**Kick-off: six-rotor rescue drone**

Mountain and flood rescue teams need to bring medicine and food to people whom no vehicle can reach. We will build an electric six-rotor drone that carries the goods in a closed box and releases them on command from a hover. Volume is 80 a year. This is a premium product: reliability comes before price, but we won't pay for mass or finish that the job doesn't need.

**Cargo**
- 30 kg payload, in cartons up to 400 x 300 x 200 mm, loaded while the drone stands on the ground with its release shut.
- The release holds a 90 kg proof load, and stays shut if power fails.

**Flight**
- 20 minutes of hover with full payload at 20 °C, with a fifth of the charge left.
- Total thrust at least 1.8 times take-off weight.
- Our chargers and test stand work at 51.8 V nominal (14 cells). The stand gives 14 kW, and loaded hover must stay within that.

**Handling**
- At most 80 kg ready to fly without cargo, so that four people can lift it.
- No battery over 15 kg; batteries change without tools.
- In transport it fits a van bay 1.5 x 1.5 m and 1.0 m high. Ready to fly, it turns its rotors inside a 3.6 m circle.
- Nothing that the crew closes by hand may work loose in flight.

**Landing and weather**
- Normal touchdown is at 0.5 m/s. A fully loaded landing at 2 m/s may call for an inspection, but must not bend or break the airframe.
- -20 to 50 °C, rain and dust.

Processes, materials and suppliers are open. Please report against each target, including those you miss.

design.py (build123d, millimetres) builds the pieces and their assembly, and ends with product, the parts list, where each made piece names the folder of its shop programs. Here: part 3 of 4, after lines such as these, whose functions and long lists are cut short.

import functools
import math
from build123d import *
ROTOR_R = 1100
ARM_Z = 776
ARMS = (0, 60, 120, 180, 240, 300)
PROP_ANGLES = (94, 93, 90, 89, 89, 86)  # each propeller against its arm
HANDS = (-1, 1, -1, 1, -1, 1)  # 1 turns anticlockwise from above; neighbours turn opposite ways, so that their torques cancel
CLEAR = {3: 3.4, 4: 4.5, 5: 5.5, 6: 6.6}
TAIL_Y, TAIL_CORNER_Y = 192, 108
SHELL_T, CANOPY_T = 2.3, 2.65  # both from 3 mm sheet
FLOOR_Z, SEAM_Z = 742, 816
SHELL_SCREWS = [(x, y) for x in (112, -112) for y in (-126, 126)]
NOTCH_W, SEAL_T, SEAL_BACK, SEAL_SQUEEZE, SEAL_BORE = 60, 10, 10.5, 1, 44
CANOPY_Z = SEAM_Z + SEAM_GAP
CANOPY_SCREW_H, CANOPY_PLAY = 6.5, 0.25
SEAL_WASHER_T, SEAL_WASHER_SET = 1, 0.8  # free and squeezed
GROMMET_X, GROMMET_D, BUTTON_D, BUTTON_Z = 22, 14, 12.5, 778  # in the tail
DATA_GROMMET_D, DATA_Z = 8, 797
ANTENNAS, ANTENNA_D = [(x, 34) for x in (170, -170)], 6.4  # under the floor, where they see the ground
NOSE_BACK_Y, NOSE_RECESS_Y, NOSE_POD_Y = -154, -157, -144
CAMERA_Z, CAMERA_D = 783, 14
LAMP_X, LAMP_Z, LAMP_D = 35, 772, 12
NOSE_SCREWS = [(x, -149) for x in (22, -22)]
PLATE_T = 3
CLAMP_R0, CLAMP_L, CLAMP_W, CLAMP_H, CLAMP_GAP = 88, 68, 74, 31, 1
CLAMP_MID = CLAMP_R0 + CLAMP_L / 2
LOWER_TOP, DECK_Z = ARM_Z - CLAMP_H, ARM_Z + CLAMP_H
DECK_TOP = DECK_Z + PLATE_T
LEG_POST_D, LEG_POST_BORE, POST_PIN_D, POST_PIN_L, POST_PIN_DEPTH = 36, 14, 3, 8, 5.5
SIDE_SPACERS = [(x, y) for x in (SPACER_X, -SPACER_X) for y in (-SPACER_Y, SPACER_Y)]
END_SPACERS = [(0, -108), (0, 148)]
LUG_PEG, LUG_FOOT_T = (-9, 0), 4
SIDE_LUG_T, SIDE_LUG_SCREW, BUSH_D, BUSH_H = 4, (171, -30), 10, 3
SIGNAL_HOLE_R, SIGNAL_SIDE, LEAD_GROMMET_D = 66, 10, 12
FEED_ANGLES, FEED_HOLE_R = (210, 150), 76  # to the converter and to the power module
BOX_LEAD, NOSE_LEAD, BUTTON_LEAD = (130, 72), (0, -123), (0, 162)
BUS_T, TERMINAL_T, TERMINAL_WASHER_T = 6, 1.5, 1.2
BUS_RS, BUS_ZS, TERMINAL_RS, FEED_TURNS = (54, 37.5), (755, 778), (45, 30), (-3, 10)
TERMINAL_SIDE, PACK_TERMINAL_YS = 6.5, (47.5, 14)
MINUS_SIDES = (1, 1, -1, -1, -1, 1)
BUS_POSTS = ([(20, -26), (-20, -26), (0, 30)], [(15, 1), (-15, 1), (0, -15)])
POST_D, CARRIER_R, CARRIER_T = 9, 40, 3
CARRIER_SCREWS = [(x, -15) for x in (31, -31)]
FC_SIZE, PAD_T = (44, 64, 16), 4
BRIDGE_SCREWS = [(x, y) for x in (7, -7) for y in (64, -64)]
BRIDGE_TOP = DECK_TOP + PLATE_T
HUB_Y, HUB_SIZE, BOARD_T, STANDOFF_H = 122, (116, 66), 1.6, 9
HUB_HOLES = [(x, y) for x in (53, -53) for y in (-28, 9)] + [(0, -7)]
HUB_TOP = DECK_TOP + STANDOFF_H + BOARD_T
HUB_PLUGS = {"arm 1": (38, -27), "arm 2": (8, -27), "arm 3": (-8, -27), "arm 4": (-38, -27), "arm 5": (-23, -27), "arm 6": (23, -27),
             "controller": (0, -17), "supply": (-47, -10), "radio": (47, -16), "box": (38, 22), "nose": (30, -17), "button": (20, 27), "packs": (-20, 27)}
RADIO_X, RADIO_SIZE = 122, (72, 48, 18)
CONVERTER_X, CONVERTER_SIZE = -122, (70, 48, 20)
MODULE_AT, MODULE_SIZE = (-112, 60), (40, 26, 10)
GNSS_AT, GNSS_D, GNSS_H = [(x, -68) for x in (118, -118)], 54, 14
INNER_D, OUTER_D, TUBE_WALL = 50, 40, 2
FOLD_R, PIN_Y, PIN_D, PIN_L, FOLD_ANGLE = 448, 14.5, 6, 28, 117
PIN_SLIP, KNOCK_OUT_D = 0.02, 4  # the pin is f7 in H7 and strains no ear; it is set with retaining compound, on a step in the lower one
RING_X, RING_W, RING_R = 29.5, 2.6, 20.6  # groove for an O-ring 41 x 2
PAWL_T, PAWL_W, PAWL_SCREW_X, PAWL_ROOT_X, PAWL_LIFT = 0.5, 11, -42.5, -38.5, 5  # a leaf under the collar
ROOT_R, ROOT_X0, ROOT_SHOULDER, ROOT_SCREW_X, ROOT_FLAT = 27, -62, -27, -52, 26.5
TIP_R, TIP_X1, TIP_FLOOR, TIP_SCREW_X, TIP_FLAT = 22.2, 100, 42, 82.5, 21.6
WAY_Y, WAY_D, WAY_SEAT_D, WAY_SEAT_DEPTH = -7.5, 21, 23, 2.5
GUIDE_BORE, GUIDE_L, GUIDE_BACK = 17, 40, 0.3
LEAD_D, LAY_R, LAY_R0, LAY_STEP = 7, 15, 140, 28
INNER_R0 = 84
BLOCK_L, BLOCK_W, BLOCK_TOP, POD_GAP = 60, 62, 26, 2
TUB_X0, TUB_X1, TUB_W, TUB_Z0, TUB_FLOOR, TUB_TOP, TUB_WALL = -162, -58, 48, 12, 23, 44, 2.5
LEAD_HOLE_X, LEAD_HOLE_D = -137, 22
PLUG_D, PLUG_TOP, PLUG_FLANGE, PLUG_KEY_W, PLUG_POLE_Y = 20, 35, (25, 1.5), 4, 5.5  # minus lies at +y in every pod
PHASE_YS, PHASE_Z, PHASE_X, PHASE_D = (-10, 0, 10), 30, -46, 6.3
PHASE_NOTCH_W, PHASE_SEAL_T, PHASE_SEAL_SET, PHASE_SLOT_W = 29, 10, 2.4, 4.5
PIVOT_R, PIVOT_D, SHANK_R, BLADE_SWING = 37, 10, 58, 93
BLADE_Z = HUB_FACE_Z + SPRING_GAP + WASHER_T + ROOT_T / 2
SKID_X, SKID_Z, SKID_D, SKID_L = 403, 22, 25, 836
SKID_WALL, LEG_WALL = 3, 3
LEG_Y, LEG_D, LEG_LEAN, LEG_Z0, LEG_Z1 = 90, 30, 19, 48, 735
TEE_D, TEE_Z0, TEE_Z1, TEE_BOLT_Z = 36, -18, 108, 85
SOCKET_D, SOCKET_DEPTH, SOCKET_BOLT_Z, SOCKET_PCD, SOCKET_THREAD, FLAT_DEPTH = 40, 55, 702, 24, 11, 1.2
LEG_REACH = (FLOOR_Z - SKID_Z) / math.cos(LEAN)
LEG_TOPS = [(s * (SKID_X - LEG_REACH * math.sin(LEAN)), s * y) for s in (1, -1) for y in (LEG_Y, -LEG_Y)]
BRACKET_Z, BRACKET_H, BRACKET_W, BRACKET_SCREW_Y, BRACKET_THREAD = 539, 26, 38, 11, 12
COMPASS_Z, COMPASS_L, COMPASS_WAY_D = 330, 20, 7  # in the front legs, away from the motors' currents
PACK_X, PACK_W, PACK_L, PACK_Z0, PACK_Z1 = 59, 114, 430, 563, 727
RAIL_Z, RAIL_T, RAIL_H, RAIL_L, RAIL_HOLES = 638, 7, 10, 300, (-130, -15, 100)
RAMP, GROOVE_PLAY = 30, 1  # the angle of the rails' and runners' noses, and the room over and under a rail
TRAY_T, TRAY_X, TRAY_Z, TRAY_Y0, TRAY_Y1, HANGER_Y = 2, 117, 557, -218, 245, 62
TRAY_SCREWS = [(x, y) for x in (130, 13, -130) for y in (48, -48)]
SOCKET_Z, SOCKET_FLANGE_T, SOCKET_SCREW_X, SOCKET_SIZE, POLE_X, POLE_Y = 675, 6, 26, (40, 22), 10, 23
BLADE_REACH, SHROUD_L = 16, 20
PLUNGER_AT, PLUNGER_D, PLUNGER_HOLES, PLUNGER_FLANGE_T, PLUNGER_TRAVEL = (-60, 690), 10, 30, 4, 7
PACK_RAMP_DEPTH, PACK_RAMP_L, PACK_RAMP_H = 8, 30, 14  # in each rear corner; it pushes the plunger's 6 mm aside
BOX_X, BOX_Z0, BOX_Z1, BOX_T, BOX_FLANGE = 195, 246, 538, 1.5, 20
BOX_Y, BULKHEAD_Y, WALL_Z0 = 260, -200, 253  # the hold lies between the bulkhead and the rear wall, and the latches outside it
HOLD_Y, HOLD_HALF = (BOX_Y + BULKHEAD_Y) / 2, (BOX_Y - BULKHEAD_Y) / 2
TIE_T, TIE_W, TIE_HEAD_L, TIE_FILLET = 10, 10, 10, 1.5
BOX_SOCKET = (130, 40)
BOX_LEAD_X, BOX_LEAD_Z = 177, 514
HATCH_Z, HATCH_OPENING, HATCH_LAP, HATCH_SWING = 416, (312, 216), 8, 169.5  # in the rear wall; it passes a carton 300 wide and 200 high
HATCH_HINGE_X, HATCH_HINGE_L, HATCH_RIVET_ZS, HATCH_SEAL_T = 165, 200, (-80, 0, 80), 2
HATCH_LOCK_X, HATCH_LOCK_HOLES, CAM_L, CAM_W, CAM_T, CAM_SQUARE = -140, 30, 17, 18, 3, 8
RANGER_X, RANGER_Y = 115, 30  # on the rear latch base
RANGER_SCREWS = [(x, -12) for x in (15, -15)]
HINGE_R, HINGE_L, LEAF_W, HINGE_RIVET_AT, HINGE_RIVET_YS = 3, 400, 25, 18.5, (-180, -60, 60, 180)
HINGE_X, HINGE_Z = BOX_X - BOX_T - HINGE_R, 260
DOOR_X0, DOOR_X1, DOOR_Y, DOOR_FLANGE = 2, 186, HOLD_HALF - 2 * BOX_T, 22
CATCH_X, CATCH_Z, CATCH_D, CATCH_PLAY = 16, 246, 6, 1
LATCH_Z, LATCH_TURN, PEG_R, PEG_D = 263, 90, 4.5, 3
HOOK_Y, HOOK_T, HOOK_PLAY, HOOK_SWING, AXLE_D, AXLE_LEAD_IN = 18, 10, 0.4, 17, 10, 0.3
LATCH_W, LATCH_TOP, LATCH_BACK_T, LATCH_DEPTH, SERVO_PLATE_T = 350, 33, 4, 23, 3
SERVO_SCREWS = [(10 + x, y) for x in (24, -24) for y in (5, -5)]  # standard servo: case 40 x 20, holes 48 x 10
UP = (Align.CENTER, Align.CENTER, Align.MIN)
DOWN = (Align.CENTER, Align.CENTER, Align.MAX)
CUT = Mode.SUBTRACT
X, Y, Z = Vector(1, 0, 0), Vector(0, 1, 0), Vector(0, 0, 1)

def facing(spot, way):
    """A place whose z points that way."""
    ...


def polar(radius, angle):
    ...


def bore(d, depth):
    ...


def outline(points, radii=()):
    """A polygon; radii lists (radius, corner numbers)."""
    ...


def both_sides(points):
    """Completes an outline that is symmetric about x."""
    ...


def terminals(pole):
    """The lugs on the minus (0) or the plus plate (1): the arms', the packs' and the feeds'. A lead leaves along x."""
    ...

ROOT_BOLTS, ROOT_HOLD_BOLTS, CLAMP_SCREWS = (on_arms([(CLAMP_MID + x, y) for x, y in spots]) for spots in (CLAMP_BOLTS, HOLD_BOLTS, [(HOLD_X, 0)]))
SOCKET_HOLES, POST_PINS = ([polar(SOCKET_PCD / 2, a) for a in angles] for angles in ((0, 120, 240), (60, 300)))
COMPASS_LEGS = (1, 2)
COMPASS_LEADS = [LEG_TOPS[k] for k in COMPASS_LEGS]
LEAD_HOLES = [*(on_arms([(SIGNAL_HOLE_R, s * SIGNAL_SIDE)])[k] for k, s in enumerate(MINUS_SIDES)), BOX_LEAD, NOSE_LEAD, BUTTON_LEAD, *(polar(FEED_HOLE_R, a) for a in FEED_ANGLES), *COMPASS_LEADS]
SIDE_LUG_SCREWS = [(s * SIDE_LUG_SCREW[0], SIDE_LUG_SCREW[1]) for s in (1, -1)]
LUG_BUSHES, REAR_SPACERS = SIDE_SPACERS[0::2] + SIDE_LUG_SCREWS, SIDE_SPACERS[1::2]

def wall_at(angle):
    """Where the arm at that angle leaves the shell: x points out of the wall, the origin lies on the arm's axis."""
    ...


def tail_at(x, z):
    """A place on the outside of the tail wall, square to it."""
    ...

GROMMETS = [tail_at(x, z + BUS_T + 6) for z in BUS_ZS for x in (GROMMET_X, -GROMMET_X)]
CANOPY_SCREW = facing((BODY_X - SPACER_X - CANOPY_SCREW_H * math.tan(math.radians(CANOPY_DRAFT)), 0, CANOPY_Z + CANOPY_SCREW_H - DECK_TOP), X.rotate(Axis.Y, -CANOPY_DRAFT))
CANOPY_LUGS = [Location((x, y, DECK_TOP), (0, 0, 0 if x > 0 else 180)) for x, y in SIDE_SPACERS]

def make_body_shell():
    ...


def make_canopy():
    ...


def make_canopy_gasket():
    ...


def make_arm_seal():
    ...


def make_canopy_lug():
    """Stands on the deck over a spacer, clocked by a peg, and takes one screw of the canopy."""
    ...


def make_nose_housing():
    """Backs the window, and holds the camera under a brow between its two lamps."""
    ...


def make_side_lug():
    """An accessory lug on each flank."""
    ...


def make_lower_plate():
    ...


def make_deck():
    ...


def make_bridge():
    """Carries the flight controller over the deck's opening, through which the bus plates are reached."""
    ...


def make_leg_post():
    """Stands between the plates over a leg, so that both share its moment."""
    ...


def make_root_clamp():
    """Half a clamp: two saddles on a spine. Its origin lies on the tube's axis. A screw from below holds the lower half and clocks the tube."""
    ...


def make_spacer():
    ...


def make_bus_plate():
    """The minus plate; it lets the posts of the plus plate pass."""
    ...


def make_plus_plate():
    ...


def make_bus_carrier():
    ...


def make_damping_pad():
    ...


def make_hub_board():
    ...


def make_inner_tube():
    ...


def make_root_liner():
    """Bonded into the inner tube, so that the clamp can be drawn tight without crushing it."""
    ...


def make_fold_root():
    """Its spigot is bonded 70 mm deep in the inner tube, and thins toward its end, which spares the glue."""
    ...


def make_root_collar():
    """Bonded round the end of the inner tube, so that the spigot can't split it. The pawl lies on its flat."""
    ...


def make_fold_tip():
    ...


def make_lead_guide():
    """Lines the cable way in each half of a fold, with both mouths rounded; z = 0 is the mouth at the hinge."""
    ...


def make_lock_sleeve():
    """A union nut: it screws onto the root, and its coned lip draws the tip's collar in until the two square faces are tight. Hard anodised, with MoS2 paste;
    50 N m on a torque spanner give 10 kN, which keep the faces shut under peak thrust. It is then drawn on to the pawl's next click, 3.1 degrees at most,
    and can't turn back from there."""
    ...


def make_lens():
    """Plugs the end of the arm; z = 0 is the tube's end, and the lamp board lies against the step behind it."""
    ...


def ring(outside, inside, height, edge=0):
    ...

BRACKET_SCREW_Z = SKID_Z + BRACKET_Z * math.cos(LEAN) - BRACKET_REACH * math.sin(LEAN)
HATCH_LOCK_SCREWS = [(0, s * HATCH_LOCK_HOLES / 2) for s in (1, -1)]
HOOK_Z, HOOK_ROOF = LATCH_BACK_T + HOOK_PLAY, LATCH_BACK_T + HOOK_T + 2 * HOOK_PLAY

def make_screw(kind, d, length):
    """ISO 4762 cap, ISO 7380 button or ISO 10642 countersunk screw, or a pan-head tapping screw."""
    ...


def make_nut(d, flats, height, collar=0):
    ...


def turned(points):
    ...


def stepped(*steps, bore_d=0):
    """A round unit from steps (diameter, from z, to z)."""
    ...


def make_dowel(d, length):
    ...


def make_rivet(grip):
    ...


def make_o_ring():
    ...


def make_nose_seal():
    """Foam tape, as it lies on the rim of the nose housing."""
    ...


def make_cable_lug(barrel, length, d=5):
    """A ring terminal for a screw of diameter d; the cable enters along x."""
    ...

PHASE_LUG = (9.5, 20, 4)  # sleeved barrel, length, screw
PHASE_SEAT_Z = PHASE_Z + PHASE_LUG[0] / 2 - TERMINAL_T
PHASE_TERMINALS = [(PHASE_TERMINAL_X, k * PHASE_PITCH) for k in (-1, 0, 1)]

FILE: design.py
def make_pack():
    """Its origin is the middle of its underside; the handle is at -y. As it is pushed in, a ramp lifts the plunger, which drops into its hole when the pack is home."""
    high, front, groove, deep = PACK_Z1 - PACK_Z0, -PACK_L / 2, RAIL_Z - PACK_Z0, RAIL_T - 0.4
    side = [(front + 11, 0), (-front - 8, 0), (-front, 3), (-front, high), (front, high), (front, 25)]
    flare = [(front, RAIL_H / 2 + GROOVE_PLAY), (-front - 20, RAIL_H / 2 + GROOVE_PLAY), (-front, RAIL_H)]
    plunger_z, recess = PLUNGER_AT[1] - PACK_Z0, outline([(-34, high - 21), (34, high - 21), (43, high + 1), (-43, high + 1)], [(5, (0, 1))])
    with BuildPart() as pack:
        extrude(Plane.YZ * outline(side, [(4, (3, 4))]), PACK_W / 2, both=True)
        with BuildSketch(Plane.XZ):
            with Locations((0, high / 2)):
                RectangleRounded(PACK_W, high, 5)
        extrude(amount=PACK_L / 2, both=True, mode=Mode.INTERSECT)
        for s in (1, -1):
            extrude(Pos(s * PACK_W / 2, 0, groove) * (Plane.YZ * outline(both_sides(flare))), deep, both=True, mode=CUT)
            extrude(outline([(s * PACK_W / 2, -front - 10), (s * PACK_W / 2, -front), (s * (PACK_W / 2 - 4), -front)]), high, mode=CUT)
            ramp = outline([(s * PACK_W / 2, -front - PACK_RAMP_L), (s * PACK_W / 2, -front), (s * (PACK_W / 2 - PACK_RAMP_DEPTH), -front)])
            extrude(Pos(0, 0, plunger_z) * ramp, PACK_RAMP_H / 2, both=True, mode=CUT)
        extrude(Plane.XZ.offset(-front) * recess, -62, mode=CUT)
        with Locations((0, front + 32, high - 5)):
            Box(88, 26, 9)
        with BuildSketch(Plane.XZ.offset(-front)):
            with Locations((0, high - 38)):
                SlotOverall(36, 5)
            with Locations((38, 82), (-38, 82)):
                SlotOverall(74, 3, rotation=90)
            with Locations((0, 20)):
                SlotOverall(36, 4)
        extrude(amount=-4, mode=CUT)
        with Locations(*(facing((s * PACK_W / 2, PLUNGER_AT[0], plunger_z), X * s) for s in (1, -1))):
            bore(7.2, 8)
        with Locations((0, -front, SOCKET_Z - PACK_Z0)):
            Box(SOCKET_SIZE[0] + 2, 2 * SHROUD_L + 1, SOCKET_SIZE[1] + 2, mode=CUT)
            with GridLocations(2 * POLE_X, 0, 2, 1):
                Box(7, SHROUD_L + 1, 16, align=(Align.CENTER, Align.MAX, Align.CENTER))
                Box(3, 2 * BLADE_REACH + 2, 14.4, mode=CUT)
    return pack.part


def make_plunger_body():
    barrel = stepped((PLUNGER_D, -TRAY_T, 0), (13, 0, 16))
    with BuildPart() as body:
        with BuildSketch():
            SlotOverall(PLUNGER_HOLES + 10, 16)
        extrude(amount=PLUNGER_FLANGE_T)
        add(barrel)
        Hole(3.05)
        with GridLocations(PLUNGER_HOLES, 0, 2, 1):
            Hole(CLEAR[4] / 2)
    return body.part


def make_socket_contact():
    """A blade for the pack, with a solder cup for its lead."""
    with BuildPart() as contact:
        with Locations((0, -BLADE_REACH)):
            Box(3, BLADE_REACH + POLE_Y, 14, align=(Align.CENTER, Align.MIN, Align.CENTER))
        with Locations((0, POLE_Y, SOCKET_SIZE[1] / 2)):
            Cylinder(5, 18, align=DOWN)
    return contact.part


def make_pack_socket():
    """Its origin is the middle of the face that the pack meets. A shroud keeps fingers and tools from the blades; the data pins lie between them."""
    front, contact = (Align.CENTER, Align.MIN, Align.CENTER), make_socket_contact()
    with BuildPart() as socket:
        Box(2 * SOCKET_SCREW_X + 10, SOCKET_FLANGE_T, 30, align=front)
        Box(SOCKET_SIZE[0], 30, SOCKET_SIZE[1], align=front)
        with BuildSketch(Plane.XZ):
            RectangleRounded(*SOCKET_SIZE, 2)
            with GridLocations(2 * POLE_X, 0, 2, 1):
                Rectangle(9, 18, mode=CUT)
            Rectangle(6, 14, mode=CUT)
        extrude(amount=SHROUD_L)
        with GridLocations(2 * POLE_X, 0, 2, 1):
            add(contact, mode=CUT)
        with Locations(*(facing((x, SOCKET_FLANGE_T, 0), Y) for x in (SOCKET_SCREW_X, -SOCKET_SCREW_X))):
            bore(4, SOCKET_FLANGE_T)
    return socket.part


def make_case(size, sockets=()):
    """A module's case, with sockets (x, y, width, depth) half way up its sides."""
    with BuildPart() as case:
        Box(*size, align=UP)
        fillet(case.edges().filter_by(Axis.Z), 4)
        chamfer(case.faces().sort_by(Axis.Z)[-1].edges(), 1)
        for x, y, width, depth in sockets:
            with Locations((x, y, size[2] / 2)):
                Box(width, depth, 6)
    return case.part


def make_radio():
    case = make_case(RADIO_SIZE, [(-RADIO_SIZE[0] / 2, 0, 4, 36), (RADIO_SIZE[0] / 2, 0, 4, 8), (0, RADIO_SIZE[1] / 2, 12, 4)])
    with BuildPart() as radio:
        add(case)
        with Locations((-10, 0, RADIO_SIZE[2])):
            Box(40, 40, 8, align=UP)
            with Locations((0, 0, 8)):
                bore(37, 5)
                Cylinder(8, 5, align=DOWN)
                with PolarLocations(13, 7):
                    Box(11, 1, 5, align=DOWN, rotation=(0, 0, 25))
    return radio.part


def make_converter():
    case = make_case(CONVERTER_SIZE, [(10, -CONVERTER_SIZE[1] / 2, 14, 4), (0, CONVERTER_SIZE[1] / 2, 12, 4)])
    with BuildPart() as converter:
        add(case)
        with Locations((0, 0, CONVERTER_SIZE[2])):
            with GridLocations(0, 6, 1, 7):
                Box(CONVERTER_SIZE[0], 3, 4, align=DOWN, mode=CUT)
    return converter.part


def make_servo():
    """Standard case; z = 0 is the face of its tabs, and the output points to -z."""
    with BuildPart() as servo:
        with Locations((10, 0, -8)):
            Box(40, 20, 38, align=UP)
        with Locations((10, 0, 0)):
            Box(55, 19, 2.5, align=UP)
        with Locations(*SERVO_SCREWS):
            Hole(1.7)
        with Locations(facing((0, 0, -8), -Z)):
            bore(6.05, 5)
    return servo.part


def make_servo_horn():
    """The servo's output with its two-peg horn; z = 0 is the face that the pegs stand on."""
    with BuildPart() as horn:
        Cylinder(PEG_R + 3, 2.5, align=UP)
        Cylinder(3, 8, align=UP)
        with GridLocations(0, 2 * PEG_R, 1, 2):
            Cylinder(PEG_D / 2, 6, align=DOWN)
    return horn.part


def make_hinge_leaf(fixed, length=HINGE_L, rivets=HINGE_RIVET_YS):
    """A leaf of a piano hinge along y: the fixed one stands up and has the pin, the other lies toward -x."""
    pitch, across = length / 11, Z if fixed else -X
    with BuildPart() as leaf:
        with BuildSketch(Plane.XZ):
            Circle(HINGE_R)
            with Locations((HINGE_R, 0) if fixed else (0, BOX_T - HINGE_R)):
                Rectangle(*((BOX_T, LEAF_W) if fixed else (LEAF_W, BOX_T)), align=(Align.MAX, Align.MIN if fixed else Align.MAX))
        extrude(amount=length / 2, both=True)
        with GridLocations(0, 2 * pitch, 1, 5 if fixed else 6):
            Box(2 * HINGE_R + 0.6, pitch + 0.2, 2 * HINGE_R + 0.6, mode=CUT)
        Cylinder(1.45 if fixed else 1.5, length, rotation=(90, 0, 0), mode=Mode.ADD if fixed else CUT)
        with Locations(*(facing(across * HINGE_RIVET_AT + Y * y, X if fixed else Z) for y in rivets)):
            Hole(2.05)
    return leaf.part


def make_hatch_lock():
    """The housing of a quarter-turn lock; z = 0 is the outside of the hatch, and z points into the box."""
    with BuildPart() as lock:
        with BuildSketch():
            SlotOverall(HATCH_LOCK_HOLES + 10, 20, rotation=90)
        extrude(amount=-6)
        Hole(6.05)
        with Locations(*HATCH_LOCK_SCREWS):
            Hole(1.5)
    return lock.part


def make_hatch_knob():
    """The lock's wing and spindle, with a square for the cam."""
    seat = 3 * BOX_T
    spindle = stepped((16, -9, -6), (12, -6, seat))
    with BuildPart() as knob:
        add(spindle)
        with BuildSketch(Plane.XY.offset(-9)):
            SlotOverall(30, 5)
        extrude(amount=-12)
        with BuildSketch(Plane.XY.offset(seat)):
            RectangleRounded(CAM_SQUARE, CAM_SQUARE, 1)
        extrude(amount=CAM_T - 0.3)
        with Locations((0, 0, seat + CAM_T)):
            bore(5, 11)
    return knob.part


def make_rangefinder():
    """Its back lies on z = 0, and it looks along -y."""
    with BuildPart() as unit:
        Box(44, 40, 26, align=(Align.CENTER, Align.MAX, Align.MIN))
        with Locations(*(facing((x, -40, 16), -Y) for x in (10, -10))):
            Cylinder(7, 4, align=UP)
        with Locations(*(facing((x, y, 0), -Z) for x, y in RANGER_SCREWS)):
            bore(3, 6)
    return unit.part


def make_compass():
    """A potted plug that fits the leg's bore, with a thread toward +y."""
    r = LEG_D / 2 - LEG_WALL - 0.3
    with BuildPart() as unit:
        with Locations((0, 0.3)):
            Cylinder(r, COMPASS_L)
        with Locations(facing((0, r + 0.3, 0), Y)):
            bore(3, 6)
    return unit.part


# Places

ARM = [Rot(0, 0, a) * Pos(0, 0, ARM_Z) for a in ARMS]
FOLD = [arm * Pos(FOLD_R, 0, 0) for arm in ARM]
POD = [arm * Pos(ROTOR_R, 0, 0) for arm in ARM]
PROP = [pod * Rot(0, 0, a) for pod, a in zip(POD, PROP_ANGLES)]

PIVOT = [prop * Rot(0, 0, a) * Pos(PIVOT_R, 0, 0) for prop in PROP for a in (0, 180)]
LENS = [pod * Pos(BLOCK_L / 2, 0, 0) * Rot(0, 90, 0) for pod in POD]
HALVES = [Rot(0, 0, a) for a in (0, 180)]
LEG = [half * Pos(SKID_X, y, SKID_Z) * Rot(0, -LEG_LEAN, 0) for half in HALVES for y in (LEG_Y, -LEG_Y)]
SKID = [half * Pos(SKID_X, 0, SKID_Z) * Rot(0, -LEG_LEAN, 0) for half in HALVES]
LEG_TUBE = [leg * HALVES[k // 2] for k, leg in enumerate(LEG)]  # turned so that the compass's hole faces aft
POST = [Location((x, y, LOWER_TOP), (0, 0, 0 if x > 0 else 180)) for x, y in LEG_TOPS]
PAWL = [fold * Pos(0, 0, -ROOT_FLAT - PAWL_T) for fold in FOLD]
HOLD = [Pos(0, HOLD_Y, 0) * half for half in HALVES]
LATCH = [half * Location(Plane((0, HOLD_HALF, LATCH_Z), x_dir=-X, z_dir=Y)) for half in HOLD]
HOOK = [latch * side for latch in LATCH for side in (Pos(CATCH_X, HOOK_Y, HOOK_Z), Pos(-CATCH_X, HOOK_Y, HOOK_Z + HOOK_T) * Rot(0, 180, 0))]
HATCH = Location(Plane((0, BOX_Y + 2 * BOX_T, HATCH_Z), x_dir=X, z_dir=-Y))
HATCH_LOCK = HATCH * Pos(HATCH_LOCK_X, 0, 0)
HATCH_HINGE = Location(Plane((HATCH_HINGE_X, BOX_Y + HINGE_R, HATCH_Z), x_dir=-Y, z_dir=X))
PLUNGER = [Location(Plane((s * (TRAY_X + TRAY_T), *PLUNGER_AT), x_dir=Y, z_dir=X * s)) for s in (1, -1)]
CATCH = [half * facing((CATCH_X, s * DOOR_Y, CATCH_Z), Y * s) for half in HOLD for s in (1, -1)]
OVER = Rot(180, 0, 0)
BUS_TOPS = [z + BUS_T for z in BUS_ZS]
LUGS = [[Pos(0, 0, top) * lug for lug in terminals(pole)] for pole, top in enumerate(BUS_TOPS)]
ARM_LUGS, PACK_LUGS, FEED_LUGS = ([lug for plate in LUGS for lug in plate[kind]] for kind in (slice(6), slice(6, 8), slice(8, 10)))
ARM_LUG, PACK_LUG, FEED_LUG, FEED_FUSE = (9, 22), (12, 26), (5, 16), (8, 32)  # barrel, length
SHELL_UNDER = FLOOR_Z - SHELL_T
BUTTON, DATA_GROMMET = tail_at(0, BUTTON_Z), tail_at(0, DATA_Z)
RANGEFINDER = LATCH[0] * Pos(RANGER_X, RANGER_Y, LATCH_BACK_T)
BOX_ENDS = ("Box rear-1", "Box bulkhead-1")
SIX, TWO, FOUR = range(6), range(2), range(4)


def at(place, x=0, y=0, z=0):
    return list((place * Pos(x, y, z)).position)


def way(place, x=0, y=0, z=0):
    return list((place * Pos(x, y, z)).position - place.position)


def under(spots, z):
    return [Pos(x, y, z) * OVER for x, y in spots]


def above(spots, z):
    return [Pos(x, y, z) for x, y in spots]


def copies(piece, k=0, count=1):
    """The names of the k-th set of count copies."""
    return [f"{piece}-{k * count + i + 1}" for i in range(count)]


def one(piece, k=0):
    return f"{piece}-{k + 1}"


def blade_name(k, i, piece="Blade"):
    return one(f"{piece} {'left' if HANDS[k] > 0 else 'right'}", k // 2 * 2 + i)


LENSES = ("Smoked lens-1", "Red lens-1", "Red lens-2", "Smoked lens-2", "Green lens-1", "Green lens-2")


# Cables
# Rail 51.8 V: two 14-cell packs, each by a shrouded 450 A socket and two 4 AWG leads to the bus plates; 260 A in loaded hover. A pack's own switch stays open
#   until it is seated and its button is pressed; it precharges the bus, and refuses one that stands over 1 V from its own voltage.
#   Seen from behind, plus is the left blade of both sockets, so either pack fits either bay.
#   Each 200 A speed controller takes two sleeved 8 AWG leads through its arm to a keyed plug (43 A in hover, 135 A peak), and drives its stator by three more
#   (67 A in hover, 133 A at top speed, 168 A for the peak of 16 N m, which the motor gives up to 3280 rpm).
#   Two taps, each fused at 5 A on its terminal, feed the power module and the converter.
# Flight rails, from the power module: 5.3 V 3 A for the flight controller, which feeds the satellite receivers and compasses; 12 V 1.5 A for the radio and its fan.
# Rail 12 V, 12.5 A, from the converter to the hub board. Each branch has its own fuse there: six lamp boards, the nose, each servo (4 A stalled; the rangefinder
#   shares the rear one's), and a 5 V regulator that is the flight controller's second supply. A fault on this rail stops no rotor.
# Signals: one three-core cable an arm carries throttle, ground and 12 V for the lamp; the box cable carries the release pulse and the range.
#   The packs report charge, current, cell voltages and temperature to the flight controller by CAN, and the power module the bus voltage.
# Stop: the pilot's stop switch works an output of the radio, whose STOP line opens both packs' switches without the flight controller; a broken line stops nothing.
#   The arming button is a momentary safety input that only lets the pilot arm from a distance; it is ignored in flight, and lapses when a pack is changed.
#   The rotors have no brakes and no encoders.

def cable(d, colour, *stations):
    return {"d": d, "finish": f"{colour} rubber", "through": [list(s) for s in stations]}


def fixed(spot, heading):
    return "frame", list(spot), list(Vector(heading).normalized())


def into_hub(plug, heading, rise=16):
    """The last three stations of a cable that comes down on a socket of the hub board."""
    top, heading = Vector(HUB_PLUGS[plug]) + Vector(0, HUB_Y, HUB_TOP), Vector(heading).normalized()
    return fixed(top + Z * (rise + 4) - heading * rise, heading), fixed(top + Z * 4, -Z), fixed(top, -Z)


def arm_cables(k):
    root = lambda r, y, z, heading=(1, 0, 0): ("frame", at(ARM[k], r, y, z), way(ARM[k], *heading))
    outer = lambda r, y, z, heading=(1, 0, 0): (f"arm {k + 1}", at(ARM[k], r, y, z), way(ARM[k], *Vector(heading).normalized()))
    hole, socket, up, down, back, side = ROTOR_R + LEAD_HOLE_X, OUTER_D / 2, (0, 0, 1), (0, 0, -1), (-1, 0, 0), MINUS_SIDES[k]
    guide, liner, pair = GUIDE_L + GUIDE_BACK, FOLD_R + TIP_SCREW_X, LEAD_D / 2 + 0.1

    def twist(start, sense=1):
        turns = [(LAY_R0 + LAY_STEP * j, start + 90 * j) for j in range(8)]
        return [root(r, *polar(LAY_R, a), Vector(sense * LAY_STEP, *polar(sense * LAY_R * math.pi / 2, a + 90)).normalized()) for r, a in turns][::sense]

    def through_fold(y, z, sense=1):
        heading = (sense, 0, 0)
        return [root(FOLD_R - guide, y, z, heading), root(FOLD_R - 1, y, z, heading), outer(FOLD_R + 1, y, z, heading), outer(FOLD_R + guide, y, z, heading), outer(liner, y + 3.5, z, heading)][::sense]

    # Whichever side its lugs lie on, the pair turns a quarter in the outer tube, one way or the other, and comes to the plug with the same poles
    for pole, (colour, end) in enumerate((("black", 1), ("red", -1))):
        s, z = side * end, BUS_TOPS[pole] + ARM_LUG[0] / 2 - ARM_Z
        yield cable(LEAD_D, colour, root(TERMINAL_RS[pole] + ARM_LUG[1], s * TERMINAL_SIDE, z), root(INNER_R0, s * TERMINAL_SIDE, z), *twist(90 - 90 * s), *through_fold(WAY_Y - 2, -s * pair),
                    outer(liner + 150, 3.5 * end - 4, -3.5 * s - 6), outer(hole - 24, end * PLUG_POLE_Y, -11), outer(hole, end * PLUG_POLE_Y, 13, up), outer(hole, end * PLUG_POLE_Y, socket, up))
    riser = Vector(at(ARM[k], SIGNAL_HOLE_R, side * SIGNAL_SIDE, DECK_TOP - ARM_Z))
    plug = Vector(HUB_PLUGS[f"arm {k + 1}"]) + Vector(0, HUB_Y, DECK_TOP)
    heading = (plug - riser).normalized()
    deck = [fixed(riser + Z * (HUB_TOP + 4 - DECK_TOP), Z)]
    if (plug - riser).length > 60:
        deck = [fixed(riser + Z * 10, Z), fixed(riser + Z * 28 + heading * 16, heading)]
    yield cable(4, "grey", outer(hole - 6, 0, socket, down), outer(hole - 6, 0, 14, down), outer(hole - 22, 0, -2, back), outer(liner + 150, 5, 4, back), *through_fold(WAY_Y + 4.5, 0, -1), *twist(90, -1),
                root(SIGNAL_HOLE_R + 18, side * SIGNAL_SIDE, 4, back), root(SIGNAL_HOLE_R, side * SIGNAL_SIDE, 22, up),
                *deck, *into_hub(f"arm {k + 1}", heading))
    yield cable(2.5, "black", outer(hole + 8, 0, socket, down), outer(hole + 8, 0, 14, down), outer(hole + 22, 0, 0), outer(ROTOR_R + BLOCK_L / 2 - 1 - BOARD_T, 0, 0))
    for (x, terminal), y in zip(PHASE_TERMINALS, PHASE_YS):
        yield cable(PHASE_D, "black", outer(ROTOR_R + x + PHASE_LUG[1], terminal, PHASE_Z), outer(ROTOR_R + TUB_X1 - PHASE_SEAL_T + 3, y, PHASE_Z), outer(ROTOR_R + PHASE_X, y, PHASE_Z))


def frame_cables():
    # The sockets are alike, not mirrored; where a plus lead crosses its minus lead, it swings wide behind it
    for lug, grommet, pole in zip(PACK_LUGS, GROMMETS, (-1, -1, 1, 1)):
        start, s = Vector(at(lug, PACK_LUG[1], 0, PACK_LUG[0] / 2)), math.copysign(1, lug.position.X)
        swing = 8 if s < 0 < pole else 0
        out, end = Vector(way(grommet, z=1)), Vector(s * PACK_X + POLE_X * pole, PACK_L / 2 + POLE_Y, SOCKET_Z + SOCKET_SIZE[1] / 2)
        yield cable(9.5, "red" if pole > 0 else "black", fixed(start, Y), fixed((start.X, CLAMP_R0 + 11, start.Z), Y), fixed(grommet.position - out * 12, out), fixed(grommet.position + out * 4, out),
                    fixed(Vector(end.X - s * 8, end.Y + swing, grommet.position.Z - 48), (s * 0.35, 0, -1)), fixed(end, -Z))
    module = Vector(*MODULE_AT, DECK_TOP + MODULE_SIZE[2] / 2) + X * (MODULE_SIZE[0] / 2 + 2)
    for k, lug in enumerate(FEED_LUGS):
        (barrel, length), step = (FEED_LUG, 1) if k < 2 else (FEED_FUSE, -1)
        start, riser = Vector(at(lug, length, 0, barrel / 2)), Vector(polar(FEED_HOLE_R, FEED_ANGLES[k % 2] - 1.3 * step))
        if k % 2 == 0:
            end = Vector(CONVERTER_X + 10 - 3 * step, -CONVERTER_SIZE[1] / 2 - 2, DECK_TOP + CONVERTER_SIZE[2] / 2)
            deck = fixed((riser.X - 15, riser.Y - 4, DECK_TOP + 15), (-1, -0.2, 0)), fixed((end.X + 16, end.Y - 16, end.Z + 2), -X), fixed(end, Y)
        else:
            deck = fixed((riser.X - 3, riser.Y + 9, DECK_TOP + 12), (-0.5, 1, 0)), fixed(module + Y * (2 * step - 6), -X)
        yield cable(3, "black" if k < 2 else "red", fixed(start, way(lug, 1)), fixed(riser + Z * (start.Z + 14), Z), fixed(riser + Z * (DECK_TOP + 2), Z), *deck)
    side_z, fc_z, radio_x = DECK_TOP + RADIO_SIZE[2] / 2, BRIDGE_TOP + PAD_T + FC_SIZE[2] / 2, RADIO_X - RADIO_SIZE[0] / 2 - 2
    yield cable(5, "red", fixed((CONVERTER_X, CONVERTER_SIZE[1] / 2 + 2, DECK_TOP + CONVERTER_SIZE[2] / 2), Y), fixed((CONVERTER_X + 6, MODULE_AT[1] - 10, DECK_TOP + 14), (0.5, 1, 0.1)),
                *into_hub("supply", (1, 0.8, 0)))
    yield cable(3, "red", fixed(module + Y * 2, X), fixed((-50, 40, fc_z), (0.4, -1, 0)), fixed((-FC_SIZE[0] / 2 - 2, 12, fc_z), X))
    yield cable(3, "red", fixed(module + Y * 8, X), fixed((-50, 66, fc_z), X), fixed((40, 44, fc_z + 4), (1, -0.6, 0)), fixed((radio_x, 12, side_z), X))
    for x, y in ANTENNAS:
        s = math.copysign(1, x)
        across = [fixed((s * 170, y - 8, side_z + 6), (-0.3, -1, 0)), fixed((RADIO_X + RADIO_SIZE[0] / 2 + 2, 0, side_z), -X)] if s > 0 else [
            fixed((-168, y + 2, fc_z + 3), X), fixed((0, 46, fc_z + 12), X), fixed((52, 20, fc_z + 6), (0.6, -1, 0)), fixed((radio_x, 0, side_z), X)]
        yield cable(2, "black", fixed((x, y, SHELL_UNDER + 10), Z), fixed((s * 180, y + 2, DECK_Z - 20), Z), fixed((s * 180, y + 2, DECK_TOP + 3), Z), *across)
    for k, (x, y) in zip(COMPASS_LEGS, COMPASS_LEADS):
        s, in_leg = math.copysign(1, x), lambda u, z: fixed(at(LEG[k], u, 0, z), way(LEG[k], z=1))
        yield cable(3, "black", in_leg(7, COMPASS_Z + COMPASS_L / 2), in_leg(7, SOCKET_BOLT_Z + 5), in_leg(0, LEG_Z1), in_leg(0, LEG_REACH - 6), fixed((x, y, LOWER_TOP + 8), Z), fixed((x, y, DECK_TOP + 3), Z),
                    fixed((x - s * 11, y - 4, DECK_TOP + 14), (-s, -0.35, 0)), fixed((s * 100, y - 14, DECK_TOP + 14), -X * s), fixed((s * 4, -FC_SIZE[1] / 2 - 2, fc_z), Y))
    yield cable(4, "grey", fixed((RADIO_X, RADIO_SIZE[1] / 2 + 2, side_z), Y), *into_hub("radio", (-1, 0.8, 0)))
    yield cable(3, "grey", fixed((radio_x, -12, side_z), -X), fixed((FC_SIZE[0] / 2 + 2, -12, fc_z), -X))
    yield cable(4, "grey", fixed((0, FC_SIZE[1] / 2 + 2, fc_z), Y), *into_hub("controller", Y))
    for x, y in GNSS_AT:
        s = math.copysign(1, x)
        yield cable(3, "black", fixed((x - s * GNSS_D / 2, y, DECK_TOP + 9), -X * s), fixed((s * 40, y - 2, fc_z), -X * s), fixed((s * 10, -FC_SIZE[1] / 2 - 2, fc_z), Y))
    yield cable(3, "black", fixed((0, NOSE_POD_Y + 10, CAMERA_Z), Y), fixed((*NOSE_LEAD, CAMERA_Z + 11), Z), fixed((*NOSE_LEAD, DECK_TOP + 4), Z),
                fixed((4, NOSE_LEAD[1] + 16, DECK_TOP + 20), (0.35, 1, 0)), fixed((28, -20, DECK_TOP + 22), Y), *into_hub("nose", Y))
    for s in (1, -1):
        yield cable(2, "black", fixed((s * LAMP_X, NOSE_RECESS_Y + 10, LAMP_Z), Y), fixed((s * (LAMP_X - 9), NOSE_POD_Y + 6, LAMP_Z + 2), (-s, 0, 0.3)),
                    fixed((s * CAMERA_D / 2, NOSE_POD_Y + 6, CAMERA_Z), -X * s))
    lead = lambda x, z: (BUTTON_LEAD[0] + x, BUTTON_LEAD[1], z)
    yield cable(2, "black", fixed(at(BUTTON, z=SEAL_WASHER_SET - 18), way(BUTTON, z=-1)), fixed(lead(2, BUTTON_Z + 11), Z), fixed(lead(2, HUB_TOP + 3), Z), *into_hub("button", (1, -0.65, 0), 11))
    data = lambda s, x: (s * PACK_X + x, PACK_L / 2 + 30, SOCKET_Z - 5)
    yield cable(3, "grey", fixed(data(1, 2), Y), fixed((PACK_X - 14, PACK_L / 2 + 50, SOCKET_Z + 14), (-0.6, 0, 1)), fixed((0, TAIL_Y + 38, FLOOR_Z + 20), (0, -0.4, 1)),
                fixed(at(DATA_GROMMET, z=3), way(DATA_GROMMET, z=-1)), fixed((-1.5, BUTTON_LEAD[1] + 10, DATA_Z), -Y), fixed(lead(-1.5, DECK_Z), Z), fixed(lead(-1.5, HUB_TOP + 3), Z), *into_hub("packs", (-1, -0.65, 0), 11))
    yield cable(3, "grey", fixed(data(1, -2), Y), fixed((0, PACK_L / 2 + 50, SOCKET_Z - 5), -X), fixed(data(-1, 0), -Y))
    yield cable(5.5, "black", fixed((*BOX_SOCKET, BOX_Z1 + 20), Z), fixed((*BOX_LEAD, FLOOR_Z - 40), Z), fixed((*BOX_LEAD, DECK_TOP + 6), Z),
                fixed((BOX_LEAD[0] - 16, BOX_LEAD[1] + 11, DECK_TOP + 25), (-1, 0.75, 0)), *into_hub("box", (-1, 0.75, 0), 17))

    # In the box the leads run under the ties, and come down outside the hold; their adhesive clips are left out
    def to_latch(i, side):
        (x, y), roof, high = BOX_SOCKET, BRACKET_SCREW_Z - TIE_T, BOX_LEAD_Z - LATCH_Z
        local = lambda spot, heading: fixed(at(LATCH[i], *spot), way(LATCH[i], *heading))
        start = ([fixed((x, y - 4, BOX_Z1 - 16), -Z), fixed((x + 6, y - 14, roof), (0.5, -1, 0))] if i else
                 [fixed((x, y + 2 - side, BOX_Z1 - 16), -Z), fixed((x - 11, y + 2 - side, roof), -X), fixed((40 - BOX_LEAD_X, y + 2 - side, roof), -X)])
        return [*start, local((BOX_LEAD_X + side, roof - LATCH_Z, -100), (0, 0, 1)), local((BOX_LEAD_X + side, high, -6), (0, 0, 1)), local((BOX_LEAD_X + side, high, 3), (0, 0, 1)),
                local((BOX_LEAD_X + side, high - 12, 15), (0, -1, 0)), local((BOX_LEAD_X + side, 70, 15), (0, -1, 0))]

    for i, latch in enumerate(LATCH):
        yield cable(3, "black", *to_latch(i, 2), fixed(at(latch, RANGER_X + 20, 0, LATCH_DEPTH + 26), way(latch, -1)), fixed(at(latch, 30, 0, LATCH_DEPTH + 26), way(latch, -1)))
    yield cable(3, "black", *to_latch(0, -2), fixed(at(RANGEFINDER, 22, -8, 13), way(RANGEFINDER, -1)))


# Order of assembly

def put(names, heading=None, travel=60):
    return {"put": [names] if isinstance(names, str) else list(names), **({"from": list(heading), "travel": travel} if heading is not None else {})}


def group(name, *steps):
    return {"group": name, "steps": list(steps)}


def arm_steps(k):
    """Motor, lens and tip are built aside, then the arm round them. Its leads are drawn in from the pod, lugs first, and plugged into the controller
    before that is set down; its clamp is bolted shut before the next arm comes."""
    out, back, name = way(ARM[k], 1), way(ARM[k], -1), lambda piece: one(piece, k)
    bearing = lambda i: [one("Bearing inner ring", 2 * k + i), one("Bearing outer ring", 2 * k + i)]
    return [
        group(f"bell {k + 1}", put(name("Bell")), put(name("Magnet ring"), -Z, 40), put(name("Shaft"), -Z, 60)),
        group(f"motor {k + 1}", put(name("Motor base")), put(bearing(1), -Z), put([name("Outer spacer"), name("Inner spacer")], -Z), put(bearing(0), -Z), put(name("Stator pin"), Z),
              put(name("Stator"), Z), put(f"@bell {k + 1}", Z), put(name("Retainer"), -Z), put(name("Retainer screw"), -Z)),
        group(f"lens {k + 1}", put(LENSES[k]), put(name("Lamp board"), back, 30)),
        group(f"tip {k + 1}", put(name("Fold tip")), put(one("Lead guide", 2 * k + 1), back), put(name("Sleeve O-ring"), out, 80)),
        group(f"outer tube {k + 1}", put(name("Outer tube")), put(name("Tip liner"), back, 70)),
        group(f"arm {k + 1}", put(name("Fold root")), put(one("Lead guide", 2 * k), out), put(name("Inner tube"), back, 90), put(name("Root collar"), back, 360), put(name("Root liner"), back, 90),
              put(f"@tip {k + 1}", out), put(name("Fold pin"), Z), put(name("Lock sleeve"), out, 140), put(name("Pawl"), -Z), put(name("Pawl screw"), -Z),
              *(put(one(piece, 2 * k), -Z) for piece in ("Fold bush", "Fold screw")), put(f"@outer tube {k + 1}", out, 100),
              *(put(one(piece, 2 * k + 1), -Z) for piece in ("Fold bush", "Fold screw")), put(f"@lens {k + 1}", out), put(name("Motor mount"), Z), put(name("Pod strap"), -Z),
              put(copies("Strap screw", k, 2), -Z), put(name("Supply plug"), Z), put(name("Speed controller"), Z),
              put(name("Preload spring"), Z), put(f"@motor {k + 1}", Z), put(name("Mount cap"), -Z), put(name("Lock screw"), -Z),
              put(copies("Pod screw", k, 4), -Z, 80), *(put(copies(piece, k, 3), Z) for piece in ("Phase lug", "Phase washer", "Phase screw")), put(name("Phase seal"), Z),
              put(name("Lid gasket"), Z), put(name("Thermal pad"), Z), put(name("Controller lid"), Z), put(copies("Lid screw", k, 4), Z), put(name("Arm seal"), back, 130)),
        put(f"@arm {k + 1}", Z, 120), put(one("Root clamp", 6 + k), Z), put(copies("Clamp bolt", k, 2), Z, 90), put(copies("Clamp nut", k, 2), -Z),
    ]


def prop_steps(k):
    return [
        *(group(f"blade {2 * k + i + 1}", put(one("Eye bush", 2 * k + i)), put(blade_name(k, i, "Blade core"), Z), put(blade_name(k, i), Z)) for i in TWO),
        group(f"propeller {k + 1}", put(one("Prop hub", k)), put(copies("Blade spring", k, 2), Z), put(copies("Blade washer", k, 4)[0::2], Z), *(put(f"@blade {2 * k + i + 1}", Z) for i in TWO),
              put(copies("Blade washer", k, 4)[1::2], Z), put(one("Hub plate", k), Z), put(copies("Blade screw", k, 2), Z), put(copies("Blade nut", k, 2), -Z)),
        put(f"@propeller {k + 1}", Z), put(copies("Hub screw", k, 4), Z),
    ]


def bus_steps(i):
    """The leads of one pole are screwed down once all arms are in."""
    lugs = copies("Arm lug", i, 6) + copies("Pack lug", i, 2) + copies(("Feed lug", "Feed fuse")[i], 0, 2)
    return [put(lugs, Z, 90), put(copies("Terminal washer", i, 10), Z, 90), put(copies("Terminal screw", i, 10), Z, 90)]


def gear_steps(i):
    steps = [put(one("Skid", i))]
    for k in (2 * i, 2 * i + 1):
        along, end = way(LEG[k], z=1), way(LEG[k], y=1 if k % 2 == 0 else -1)
        compass = [put(one("Compass", i), along, LEG_Z1 - COMPASS_Z + 30), put(one("Compass screw", i), Y)] if k in COMPASS_LEGS else []
        steps += [put(one("Skid tee", k), end, 360), put(one("Skid bolt", k), way(LEG[k], 1)), put(one("Skid nut", k), way(LEG[k], -1)), put(one("Skid sleeve", k), end, 240),
                  put(one("Skid plug", k), end), put(one("Leg", k), along, 90), *compass, put(one("Box bracket", k), along, 230), put(one("Leg socket", k), along, 80),
                  put([one("Tee bolt", k), *copies("Leg bolt", k, 2)], end), put(copies("Leg nut", k, 3), -Vector(end), 30)]
    return [group(f"gear {i + 1}", *steps), put(f"@gear {i + 1}", -Z), put(copies("Socket screw", i, 6), Z, 90)]


def box_steps():
    steps = [group("box shell", put("Box shell-1"), put("Box socket-1", Z), put("Socket nut-1", -Z, 300)), put("@box shell", -Z, 200), put(copies("Box tie", 0, 2), -Z, 300),
             *({"put": copies("Bracket screw", i, 4), "path": [way(HALVES[i], -30), [0, 0, -300]]} for i in TWO)]
    rear = [put("Rangefinder-1", Y), put(copies("Rangefinder screw", 0, 2), -Y), put("@hatch", Y), put(copies("Hatch rivet", 0, 3), Y, 20), put("Hatch cam-1", -Y), put("Cam screw-1", -Y)]
    steps += [group("hatch", put("Hatch-1"), put(["Hatch hinge leaf-1", "Hatch leaf-1"], -Y), put(copies("Hatch rivet", 1, 3), Y, 20), put("Hatch seal-1", -Y),
                    put(["Hatch lock-1", "Hatch knob-1"], Y), put(copies("Hatch screw", 0, 2), -Y))]
    for i in TWO:
        out, inward, across, name = way(LATCH[i], z=1), way(LATCH[i], z=-1), way(LATCH[i], -1), lambda piece: one(piece, i)
        steps += [group(f"hooks {i + 1}", put(one("Hook", 2 * i)), put(name("Hook spring"), across, 30), put(one("Hook", 2 * i + 1), across, 30), put(copies("Hook axle", i, 2), out)),
                  group(f"servo {i + 1}", put(name("Servo plate")), put([name("Servo"), name("Servo horn")], out), put(copies("Servo screw", i, 4), out)),
                  group(f"end {i + 1}", put(BOX_ENDS[i]), put(name("Box grommet"), out), put(copies("Latch stud", i, 2) + copies("Base stud", i, 4), inward), put(name("Latch base"), out),
                        put(copies("Base nut", i, 4), out), put(f"@hooks {i + 1}", out), put(f"@servo {i + 1}", out), put(copies("Latch nut", i, 2), out), *(rear if i == 0 else []))]
        side = way(HALVES[i], 1)
        steps += [group(f"door {i + 1}", put(name("Door")), put([name("Hinge leaf"), name("Door leaf")], -Z), put(copies("Door rivet", i, 4), -Z, 20),
                        *(step for j, s in enumerate((1, -1)) for step in (put(one("Catch pin", 2 * i + j), way(HALVES[i], y=s)), put(one("Catch nut", 2 * i + j), way(HALVES[i], y=-s), 30))))]
        steps += [put(f"@door {i + 1}", -Z), put(copies("Hinge rivet", i, 4), side, 20)]
    return [*steps, *(put(f"@end {i + 1}", way(LATCH[i], z=1), 90) for i in TWO), put("Box front-1", -Y), *(put(copies("End rivet", i, 9), way(HALVES[i], 1), 20) for i in TWO)]


def tray_steps():
    return [
        group("divider", put("Divider-1"), put("Rail-3", X), put("Rail-4", -X), put(copies("Centre rail screw", 0, 3), X), put(copies("Centre rail screw", 1, 3), -X)),
        group("back", put("Socket plate-1"), *(put([one("Pack socket", i), *copies("Socket contact", i, 2)], -Y) for i in TWO), put(copies("Pack socket screw", 0, 4), Y)),
        group("tray", put("Battery tray-1"), put(copies("Runner", 0, 4), Z, 200), put(copies("Runner screw", 0, 12), -Z, 20), *(step for i, s in enumerate((1, -1)) for step in (
            put(one("Rail", i), -X * s, 30), put(copies("Rail screw", i, 3), X * s), put(copies("Plunger stud", i, 2), -X * s, 30),
            put([one("Plunger body", i), one("Plunger pin", i)], X * s), put(copies("Plunger nut", i, 2), X * s))),
            put("@divider", Z, 200), put(copies("Divider rivet", 0, 3), -Z, 20), put("@back", Y), put(copies("Back rivet", 0, 2), X, 20), put(copies("Back rivet", 1, 2), -X, 20)),
        put("@tray", -Z), put(copies("Tray screw", 0, 6), -Z, 20),
    ]


def assembly_order():
    return [
        put("Lower plate-1"), put(copies("Clinch nut", 0, 6), Z), put(one("Lead grommet", len(LEAD_HOLES)), Z), put(copies("Compass bush", 0, 2), Z),
        put("Nose housing-1", Z), put(copies("Nose screw", 0, 2), -Z), put(["Camera-1", *copies("Nose lamp", 0, 2)], -Y), put("Nose seal-1", -Y),
        put("Bus carrier-1", Z), put(copies("Carrier screw", 0, 2), Z),
        put("Bus plate-1", Z, 90), put(copies("Bus post screw", 0, 3), Z, 90), put("Plus plate-1", Z, 90), put(copies("Bus post screw", 1, 3), Z, 90),
        put("Body shell-1", -Z, 90), put(copies("Shell screw", 0, 4), -Z), put(copies("Lug bush", 0, 4), -Z), put(copies("Side lug", 0, 2), -Z), put(copies("Side lug screw", 0, 2), -Z),
        put(copies("Side lug nut", 0, 2), Z, 90), put(copies("Antenna", 0, 2), -Z), put(copies("Antenna nut", 0, 2), Z, 90),
        put(copies("Spacer", 0, 6), Z, 90), put(copies("Spacer screw", 0, 4) + copies("End spacer screw", 0, 2), -Z),
        *(step for k in FOUR for step in (group(f"post {k + 1}", put(one("Leg post", k)), put(copies("Post pin", k, 2), -Z, 20)), put(f"@post {k + 1}", Z, 90))),
        *(put(one("Grommet", k), way(GROMMETS[k], z=1), 20) for k in FOUR), put("Data grommet-1", way(DATA_GROMMET, z=1), 20),
        put("Button seal-1", way(BUTTON, z=1), 30), put("Arming button-1", way(BUTTON, z=1), 30), put("Button nut-1", way(BUTTON, z=-1), 20),
        put(copies("Root clamp", 0, 6), Z, 90), put(copies("Clamp screw", 0, 6), -Z), *(step for k in SIX for step in arm_steps(k)), *bus_steps(0), *bus_steps(1),
        group("deck", put("Deck-1"), put(copies("Standoff", 0, 5), -Z), put(copies("Lead grommet", 0, len(LEAD_HOLES)), Z)),
        put("@deck", Z), put(copies("Root bolt", 0, 24), Z, 90), put(copies("Root nut", 0, 24), -Z), *gear_steps(0), *gear_steps(1), *tray_steps(),
        *(step for k in FOUR for step in (group(f"lug {k + 1}", put(one("Canopy lug", k)), put(one("Lug insert", k), way(CANOPY_LUGS[k] * CANOPY_SCREW, z=1))), put(f"@lug {k + 1}", Z))),
        put(copies("Spacer screw", 1, 4) + copies("End spacer screw", 1, 2), Z),
        put("Bridge-1", Z), put(copies("Bridge screw", 0, 4), Z),
        put(["Hub board-1", "Damping pad-1", "Radio-1", "Converter-1", "Power module-1", *copies("Satellite receiver", 0, 2)], Z), put(["Flight controller-1", *copies("Board screw", 0, 5)], Z),
        put("Canopy gasket-1", Z), put("Canopy-1", Z), *(put(one(piece, k), way(CANOPY_LUGS[k] * CANOPY_SCREW, z=1), 20) for k in FOUR for piece in ("Sealing washer", "Canopy screw")),
        *box_steps(), *(step for k in SIX for step in prop_steps(k)),
        *({**put(one("Pack", i), -Y, PACK_L), "aside": {one("Plunger pin", i): way(PLUNGER[i], z=PLUNGER_TRAVEL)}} for i in TWO),
        put("Transport strap-1", Y),
    ]


if __name__ == "__main__":
    def placed(piece, places):
        return [place * piece for place in places]

    def each(frames, *places):
        return [frame * place for frame in frames for place in places]

    screw, lens = functools.cache(make_screw), make_lens()
    nut4, nut5, nut12 = make_nut(4, 7, 3.2, 1.8), make_nut(5, 8, 4.7, 1.5), make_nut(12, 18, 6)
    rivet3, rivet4 = make_rivet(3), make_rivet(4)
    nose_lamp = turned([(0, -10), (LAMP_D / 2, -10), (LAMP_D / 2, 0), (8, 0), (8, 2), (6, 5), (3, 6.5), (0, 6.5)])
    leg_flats = [(z, d / 2 - FLAT_DEPTH) for z, d in ((TEE_BOLT_Z, TEE_D), (SOCKET_BOLT_Z, SOCKET_D))] + [(BRACKET_Z, BRACKET_W / 2)]
    leg_bolts = lambda side, flats: [leg * facing((0, s * side * flat, z), Y * s * side) for leg, s in zip(LEG, (1, -1, 1, -1)) for z, flat in flats]
    phase_terminals = each(POD, *above(PHASE_TERMINALS, PHASE_SEAT_Z + TERMINAL_T))
    plunger_studs = each(PLUNGER, Pos(PLUNGER_HOLES / 2, 0, 0), Pos(-PLUNGER_HOLES / 2, 0, 0))
    canopy_screws = each(CANOPY_LUGS, CANOPY_SCREW)
    hinges, fold_seats = each(HOLD, Pos(HINGE_X, 0, HINGE_Z)), each(FOLD, *under([(ROOT_SCREW_X, 0)], -ROOT_FLAT - PAWL_T), *under([(TIP_SCREW_X, 0)], -TIP_FLAT))
    compasses = [LEG_TUBE[k] * Pos(0, 0, COMPASS_Z) for k in COMPASS_LEGS]
    left_blades, right_blades = (each([p for k, p in enumerate(PIVOT) if HANDS[k // 2] == hand], Pos(0, 0, BLADE_Z)) for hand in (1, -1))
    tray_wall, lug_z = TRAY_X + TRAY_T, FLOOR_Z - BUSH_H

    assembly = Compound(children=[
        *placed(make_lower_plate(), [Pos(0, 0, FLOOR_Z)]),  # Lower plate
        *placed(make_deck(), [Pos(0, 0, DECK_Z)]),  # Deck
        *placed(make_root_clamp(), each(ARM, Pos(CLAMP_MID, 0, 0)) + each(ARM, Pos(CLAMP_MID, 0, 0) * OVER)),  # Root clamp
        *placed(screw("ISO7380", 5, 12), under(CLAMP_SCREWS, FLOOR_Z)),  # Clamp screw
        *placed(screw("ISO4762", 5, 75), above(ROOT_HOLD_BOLTS, DECK_Z)),  # Clamp bolt
        *placed(nut5, under(ROOT_HOLD_BOLTS, FLOOR_Z)),  # Clamp nut
        *placed(screw("ISO4762", 5, 75), above(ROOT_BOLTS, DECK_TOP)),  # Root bolt
        *placed(nut5, under(ROOT_BOLTS, FLOOR_Z)),  # Root nut
        *placed(make_spacer(), above(SIDE_SPACERS + END_SPACERS, LOWER_TOP)),  # Spacer
        *placed(make_leg_post(), POST),  # Leg post
        *placed(make_dowel(POST_PIN_D, POST_PIN_L), each(POST, *above(POST_PINS, POST_PIN_DEPTH - POST_PIN_L))),  # Post pin
        *placed(screw("ISO7380", 5, 16), under(LUG_BUSHES[:2], lug_z - SIDE_LUG_T) + under(REAR_SPACERS, SHELL_UNDER) + above(SIDE_SPACERS, DECK_TOP + LUG_FOOT_T)),  # Spacer screw
        *placed(screw("ISO7380", 5, 12), under(END_SPACERS, FLOOR_Z) + above(END_SPACERS, DECK_TOP)),  # End spacer screw
        *placed(stepped((6.4, -0.9, 0), (8.7, 0, 2), bore_d=5), above(TRAY_SCREWS, LOWER_TOP)),  # Clinch nut
        *placed(make_body_shell(), [Location()]),  # Body shell
        *placed(screw("ISO7380", 3, 6), under(SHELL_SCREWS, SHELL_UNDER)),  # Shell screw
        *placed(make_side_lug(), [Pos(0, 0, lug_z - SIDE_LUG_T), Pos(0, 0, lug_z) * Rot(0, 180, 0)]),  # Side lug
        *placed(ring(BUSH_D, 5.3, BUSH_H), above(LUG_BUSHES, lug_z)),  # Lug bush
        *placed(screw("ISO7380", 5, 16), under(SIDE_LUG_SCREWS, lug_z - SIDE_LUG_T)),  # Side lug screw
        *placed(nut5, above(SIDE_LUG_SCREWS, LOWER_TOP)),  # Side lug nut
        *placed(make_arm_seal(), [wall_at(a) * Pos(-SEAL_BACK, 0, 0) * Location(Plane.YZ) for a in ARMS]),  # Arm seal
        *placed(make_canopy_gasket(), [Pos(0, 0, SEAM_Z)]),  # Canopy gasket
        *placed(make_canopy(), [Pos(0, 0, CANOPY_Z)]),  # Canopy

        *placed(make_canopy_lug(), CANOPY_LUGS),  # Canopy lug
        *placed(stepped((5, -6, 0), bore_d=4), each(canopy_screws, Pos(0, 0, -CANOPY_T - CANOPY_PLAY))),  # Lug insert
        *placed(stepped((8, 0, SEAL_WASHER_T), bore_d=4.1), canopy_screws),  # Sealing washer
        *placed(screw("ISO7380", 4, 10), each(canopy_screws, Pos(0, 0, SEAL_WASHER_SET))),  # Canopy screw
        *placed(make_nose_housing(), [Location()]),  # Nose housing
        *placed(make_nose_seal(), [Location()]),  # Nose seal
        *placed(screw("TAPPING", 3.5, 13), under(NOSE_SCREWS, FLOOR_Z)),  # Nose screw
        *placed(stepped((CAMERA_D, -23, 0), (24, 0, 4), (14, 4, 8)), [facing((0, NOSE_RECESS_Y, CAMERA_Z), -Y)]),  # Camera
        *placed(nose_lamp, [facing((x, NOSE_RECESS_Y, LAMP_Z), -Y) for x in (LAMP_X, -LAMP_X)]),  # Nose lamp
        *placed(stepped((15.4, -SHELL_T - 1.6, -SHELL_T - 0.1), (GROMMET_D, -SHELL_T - 0.1, 0), (18, 0, 1.5), bore_d=10), GROMMETS),  # Grommet
        *placed(stepped((9.4, -SHELL_T - 1.6, -SHELL_T - 0.1), (DATA_GROMMET_D, -SHELL_T - 0.1, 0), (11, 0, 1.5), bore_d=4), [DATA_GROMMET]),  # Data grommet
        *placed(stepped((6, -10, 0), (10, 0, 12), (8, 12, 50)), under(ANTENNAS, SHELL_UNDER)),  # Antenna
        *placed(make_nut(6, 10, 3.2), above(ANTENNAS, LOWER_TOP)),  # Antenna nut
        *placed(stepped((13.4, -1.5, 0), (LEAD_GROMMET_D, 0, PLATE_T), (15, PLATE_T, PLATE_T + 1.5), bore_d=8), above(LEAD_HOLES, DECK_Z) + above([BOX_LEAD], FLOOR_Z)),  # Lead grommet
        *placed(stepped((LEAD_GROMMET_D + 0.3, 0, PLATE_T), (13.4, PLATE_T, PLATE_T + 1.5), bore_d=6), above(COMPASS_LEADS, FLOOR_Z)),  # Compass bush
        *placed(stepped((12, -18, 0), (15, 0, 2), (9, 2, 4)), [BUTTON * Pos(0, 0, SEAL_WASHER_SET)]),  # Arming button
        *placed(ring(15, 12, SEAL_WASHER_T), [BUTTON]),  # Button seal
        *placed(nut12, [BUTTON * Pos(0, 0, -SHELL_T - 0.16) * OVER]),  # Button nut
        *placed(make_bus_carrier(), [Pos(0, 0, LOWER_TOP)]),  # Bus carrier
        *placed(screw("ISO7380", 3, 6), above(CARRIER_SCREWS, LOWER_TOP + CARRIER_T)),  # Carrier screw
        *placed(make_bus_plate(), [Pos(0, 0, BUS_ZS[0])]),  # Bus plate
        *placed(make_plus_plate(), [Pos(0, 0, BUS_ZS[1])]),  # Plus plate
        *placed(screw("TAPPING", 3.5, 13), [Pos(x, y, z) for posts, z in zip(BUS_POSTS, BUS_TOPS) for x, y in posts]),  # Bus post screw
        *placed(make_cable_lug(*ARM_LUG), ARM_LUGS),  # Arm lug
        *placed(make_cable_lug(*PACK_LUG), PACK_LUGS),  # Pack lug
        *placed(make_cable_lug(*FEED_LUG), FEED_LUGS[:2]),  # Feed lug
        *placed(make_cable_lug(*FEED_FUSE), FEED_LUGS[2:]),  # Feed fuse
        *placed(ring(11, 5.3, TERMINAL_WASHER_T), each(LUGS[0] + LUGS[1], Pos(0, 0, TERMINAL_T))),  # Terminal washer
        *placed(screw("ISO4762", 5, 8), each(LUGS[0] + LUGS[1], Pos(0, 0, TERMINAL_T + TERMINAL_WASHER_T))),  # Terminal screw
        *placed(make_bridge(), [Pos(0, 0, DECK_TOP)]),  # Bridge
        *placed(screw("ISO7380", 3, 6), above(BRIDGE_SCREWS, BRIDGE_TOP)),  # Bridge screw
        *placed(make_damping_pad(), [Pos(0, 0, BRIDGE_TOP)]),  # Damping pad
        *placed(make_case(FC_SIZE, [(0, FC_SIZE[1] / 2, 24, 4), (0, -FC_SIZE[1] / 2, 30, 4), (FC_SIZE[0] / 2, -12, 4, 12), (-FC_SIZE[0] / 2, 12, 4, 12)]), [Pos(0, 0, BRIDGE_TOP + PAD_T)]),  # Flight controller
        *placed(stepped((4.2, 0, PLATE_T + STANDOFF_H), bore_d=3), [Pos(x, HUB_Y + y, DECK_Z) for x, y in HUB_HOLES]),  # Standoff
        *placed(make_hub_board(), [Pos(0, HUB_Y, HUB_TOP - BOARD_T)]),  # Hub board
        *placed(screw("ISO4762", 3, 8), [Pos(x, HUB_Y + y, HUB_TOP) for x, y in HUB_HOLES]),  # Board screw
        *placed(make_radio(), [Pos(RADIO_X, 0, DECK_TOP)]),  # Radio
        *placed(make_converter(), [Pos(CONVERTER_X, 0, DECK_TOP)]),  # Converter
        *placed(make_case(MODULE_SIZE, [(MODULE_SIZE[0] / 2, 0, 4, 20)]), above([MODULE_AT], DECK_TOP)),  # Power module
        *placed(turned([(0, 0), (GNSS_D / 2, 0), (GNSS_D / 2, GNSS_H - 3), (GNSS_D / 2 - 5, GNSS_H), (0, GNSS_H)]), above(GNSS_AT, DECK_TOP)),  # Satellite receiver

        *placed(make_inner_tube(), each(ARM, Pos(INNER_R0, 0, 0))),  # Inner tube
        *placed(make_root_liner(), each(ARM, Pos(INNER_R0, 0, 0) * Rot(0, 90, 0))),  # Root liner
        *placed(make_fold_root(), FOLD),  # Fold root
        *placed(make_root_collar(), FOLD),  # Root collar
        *placed(make_fold_tip(), FOLD),  # Fold tip
        *placed(make_lock_sleeve(), FOLD),  # Lock sleeve
        *placed(make_o_ring(), each(FOLD, Pos(RING_X, 0, 0) * Rot(0, 90, 0))),  # Sleeve O-ring
        *placed(make_dowel(PIN_D - PIN_SLIP, PIN_L), each(FOLD, Pos(0, PIN_Y, -PIN_L / 2))),  # Fold pin
        *placed(make_lead_guide(), each(FOLD, *(facing((s * GUIDE_BACK, WAY_Y, 0), X * s) for s in (-1, 1)))),  # Lead guide
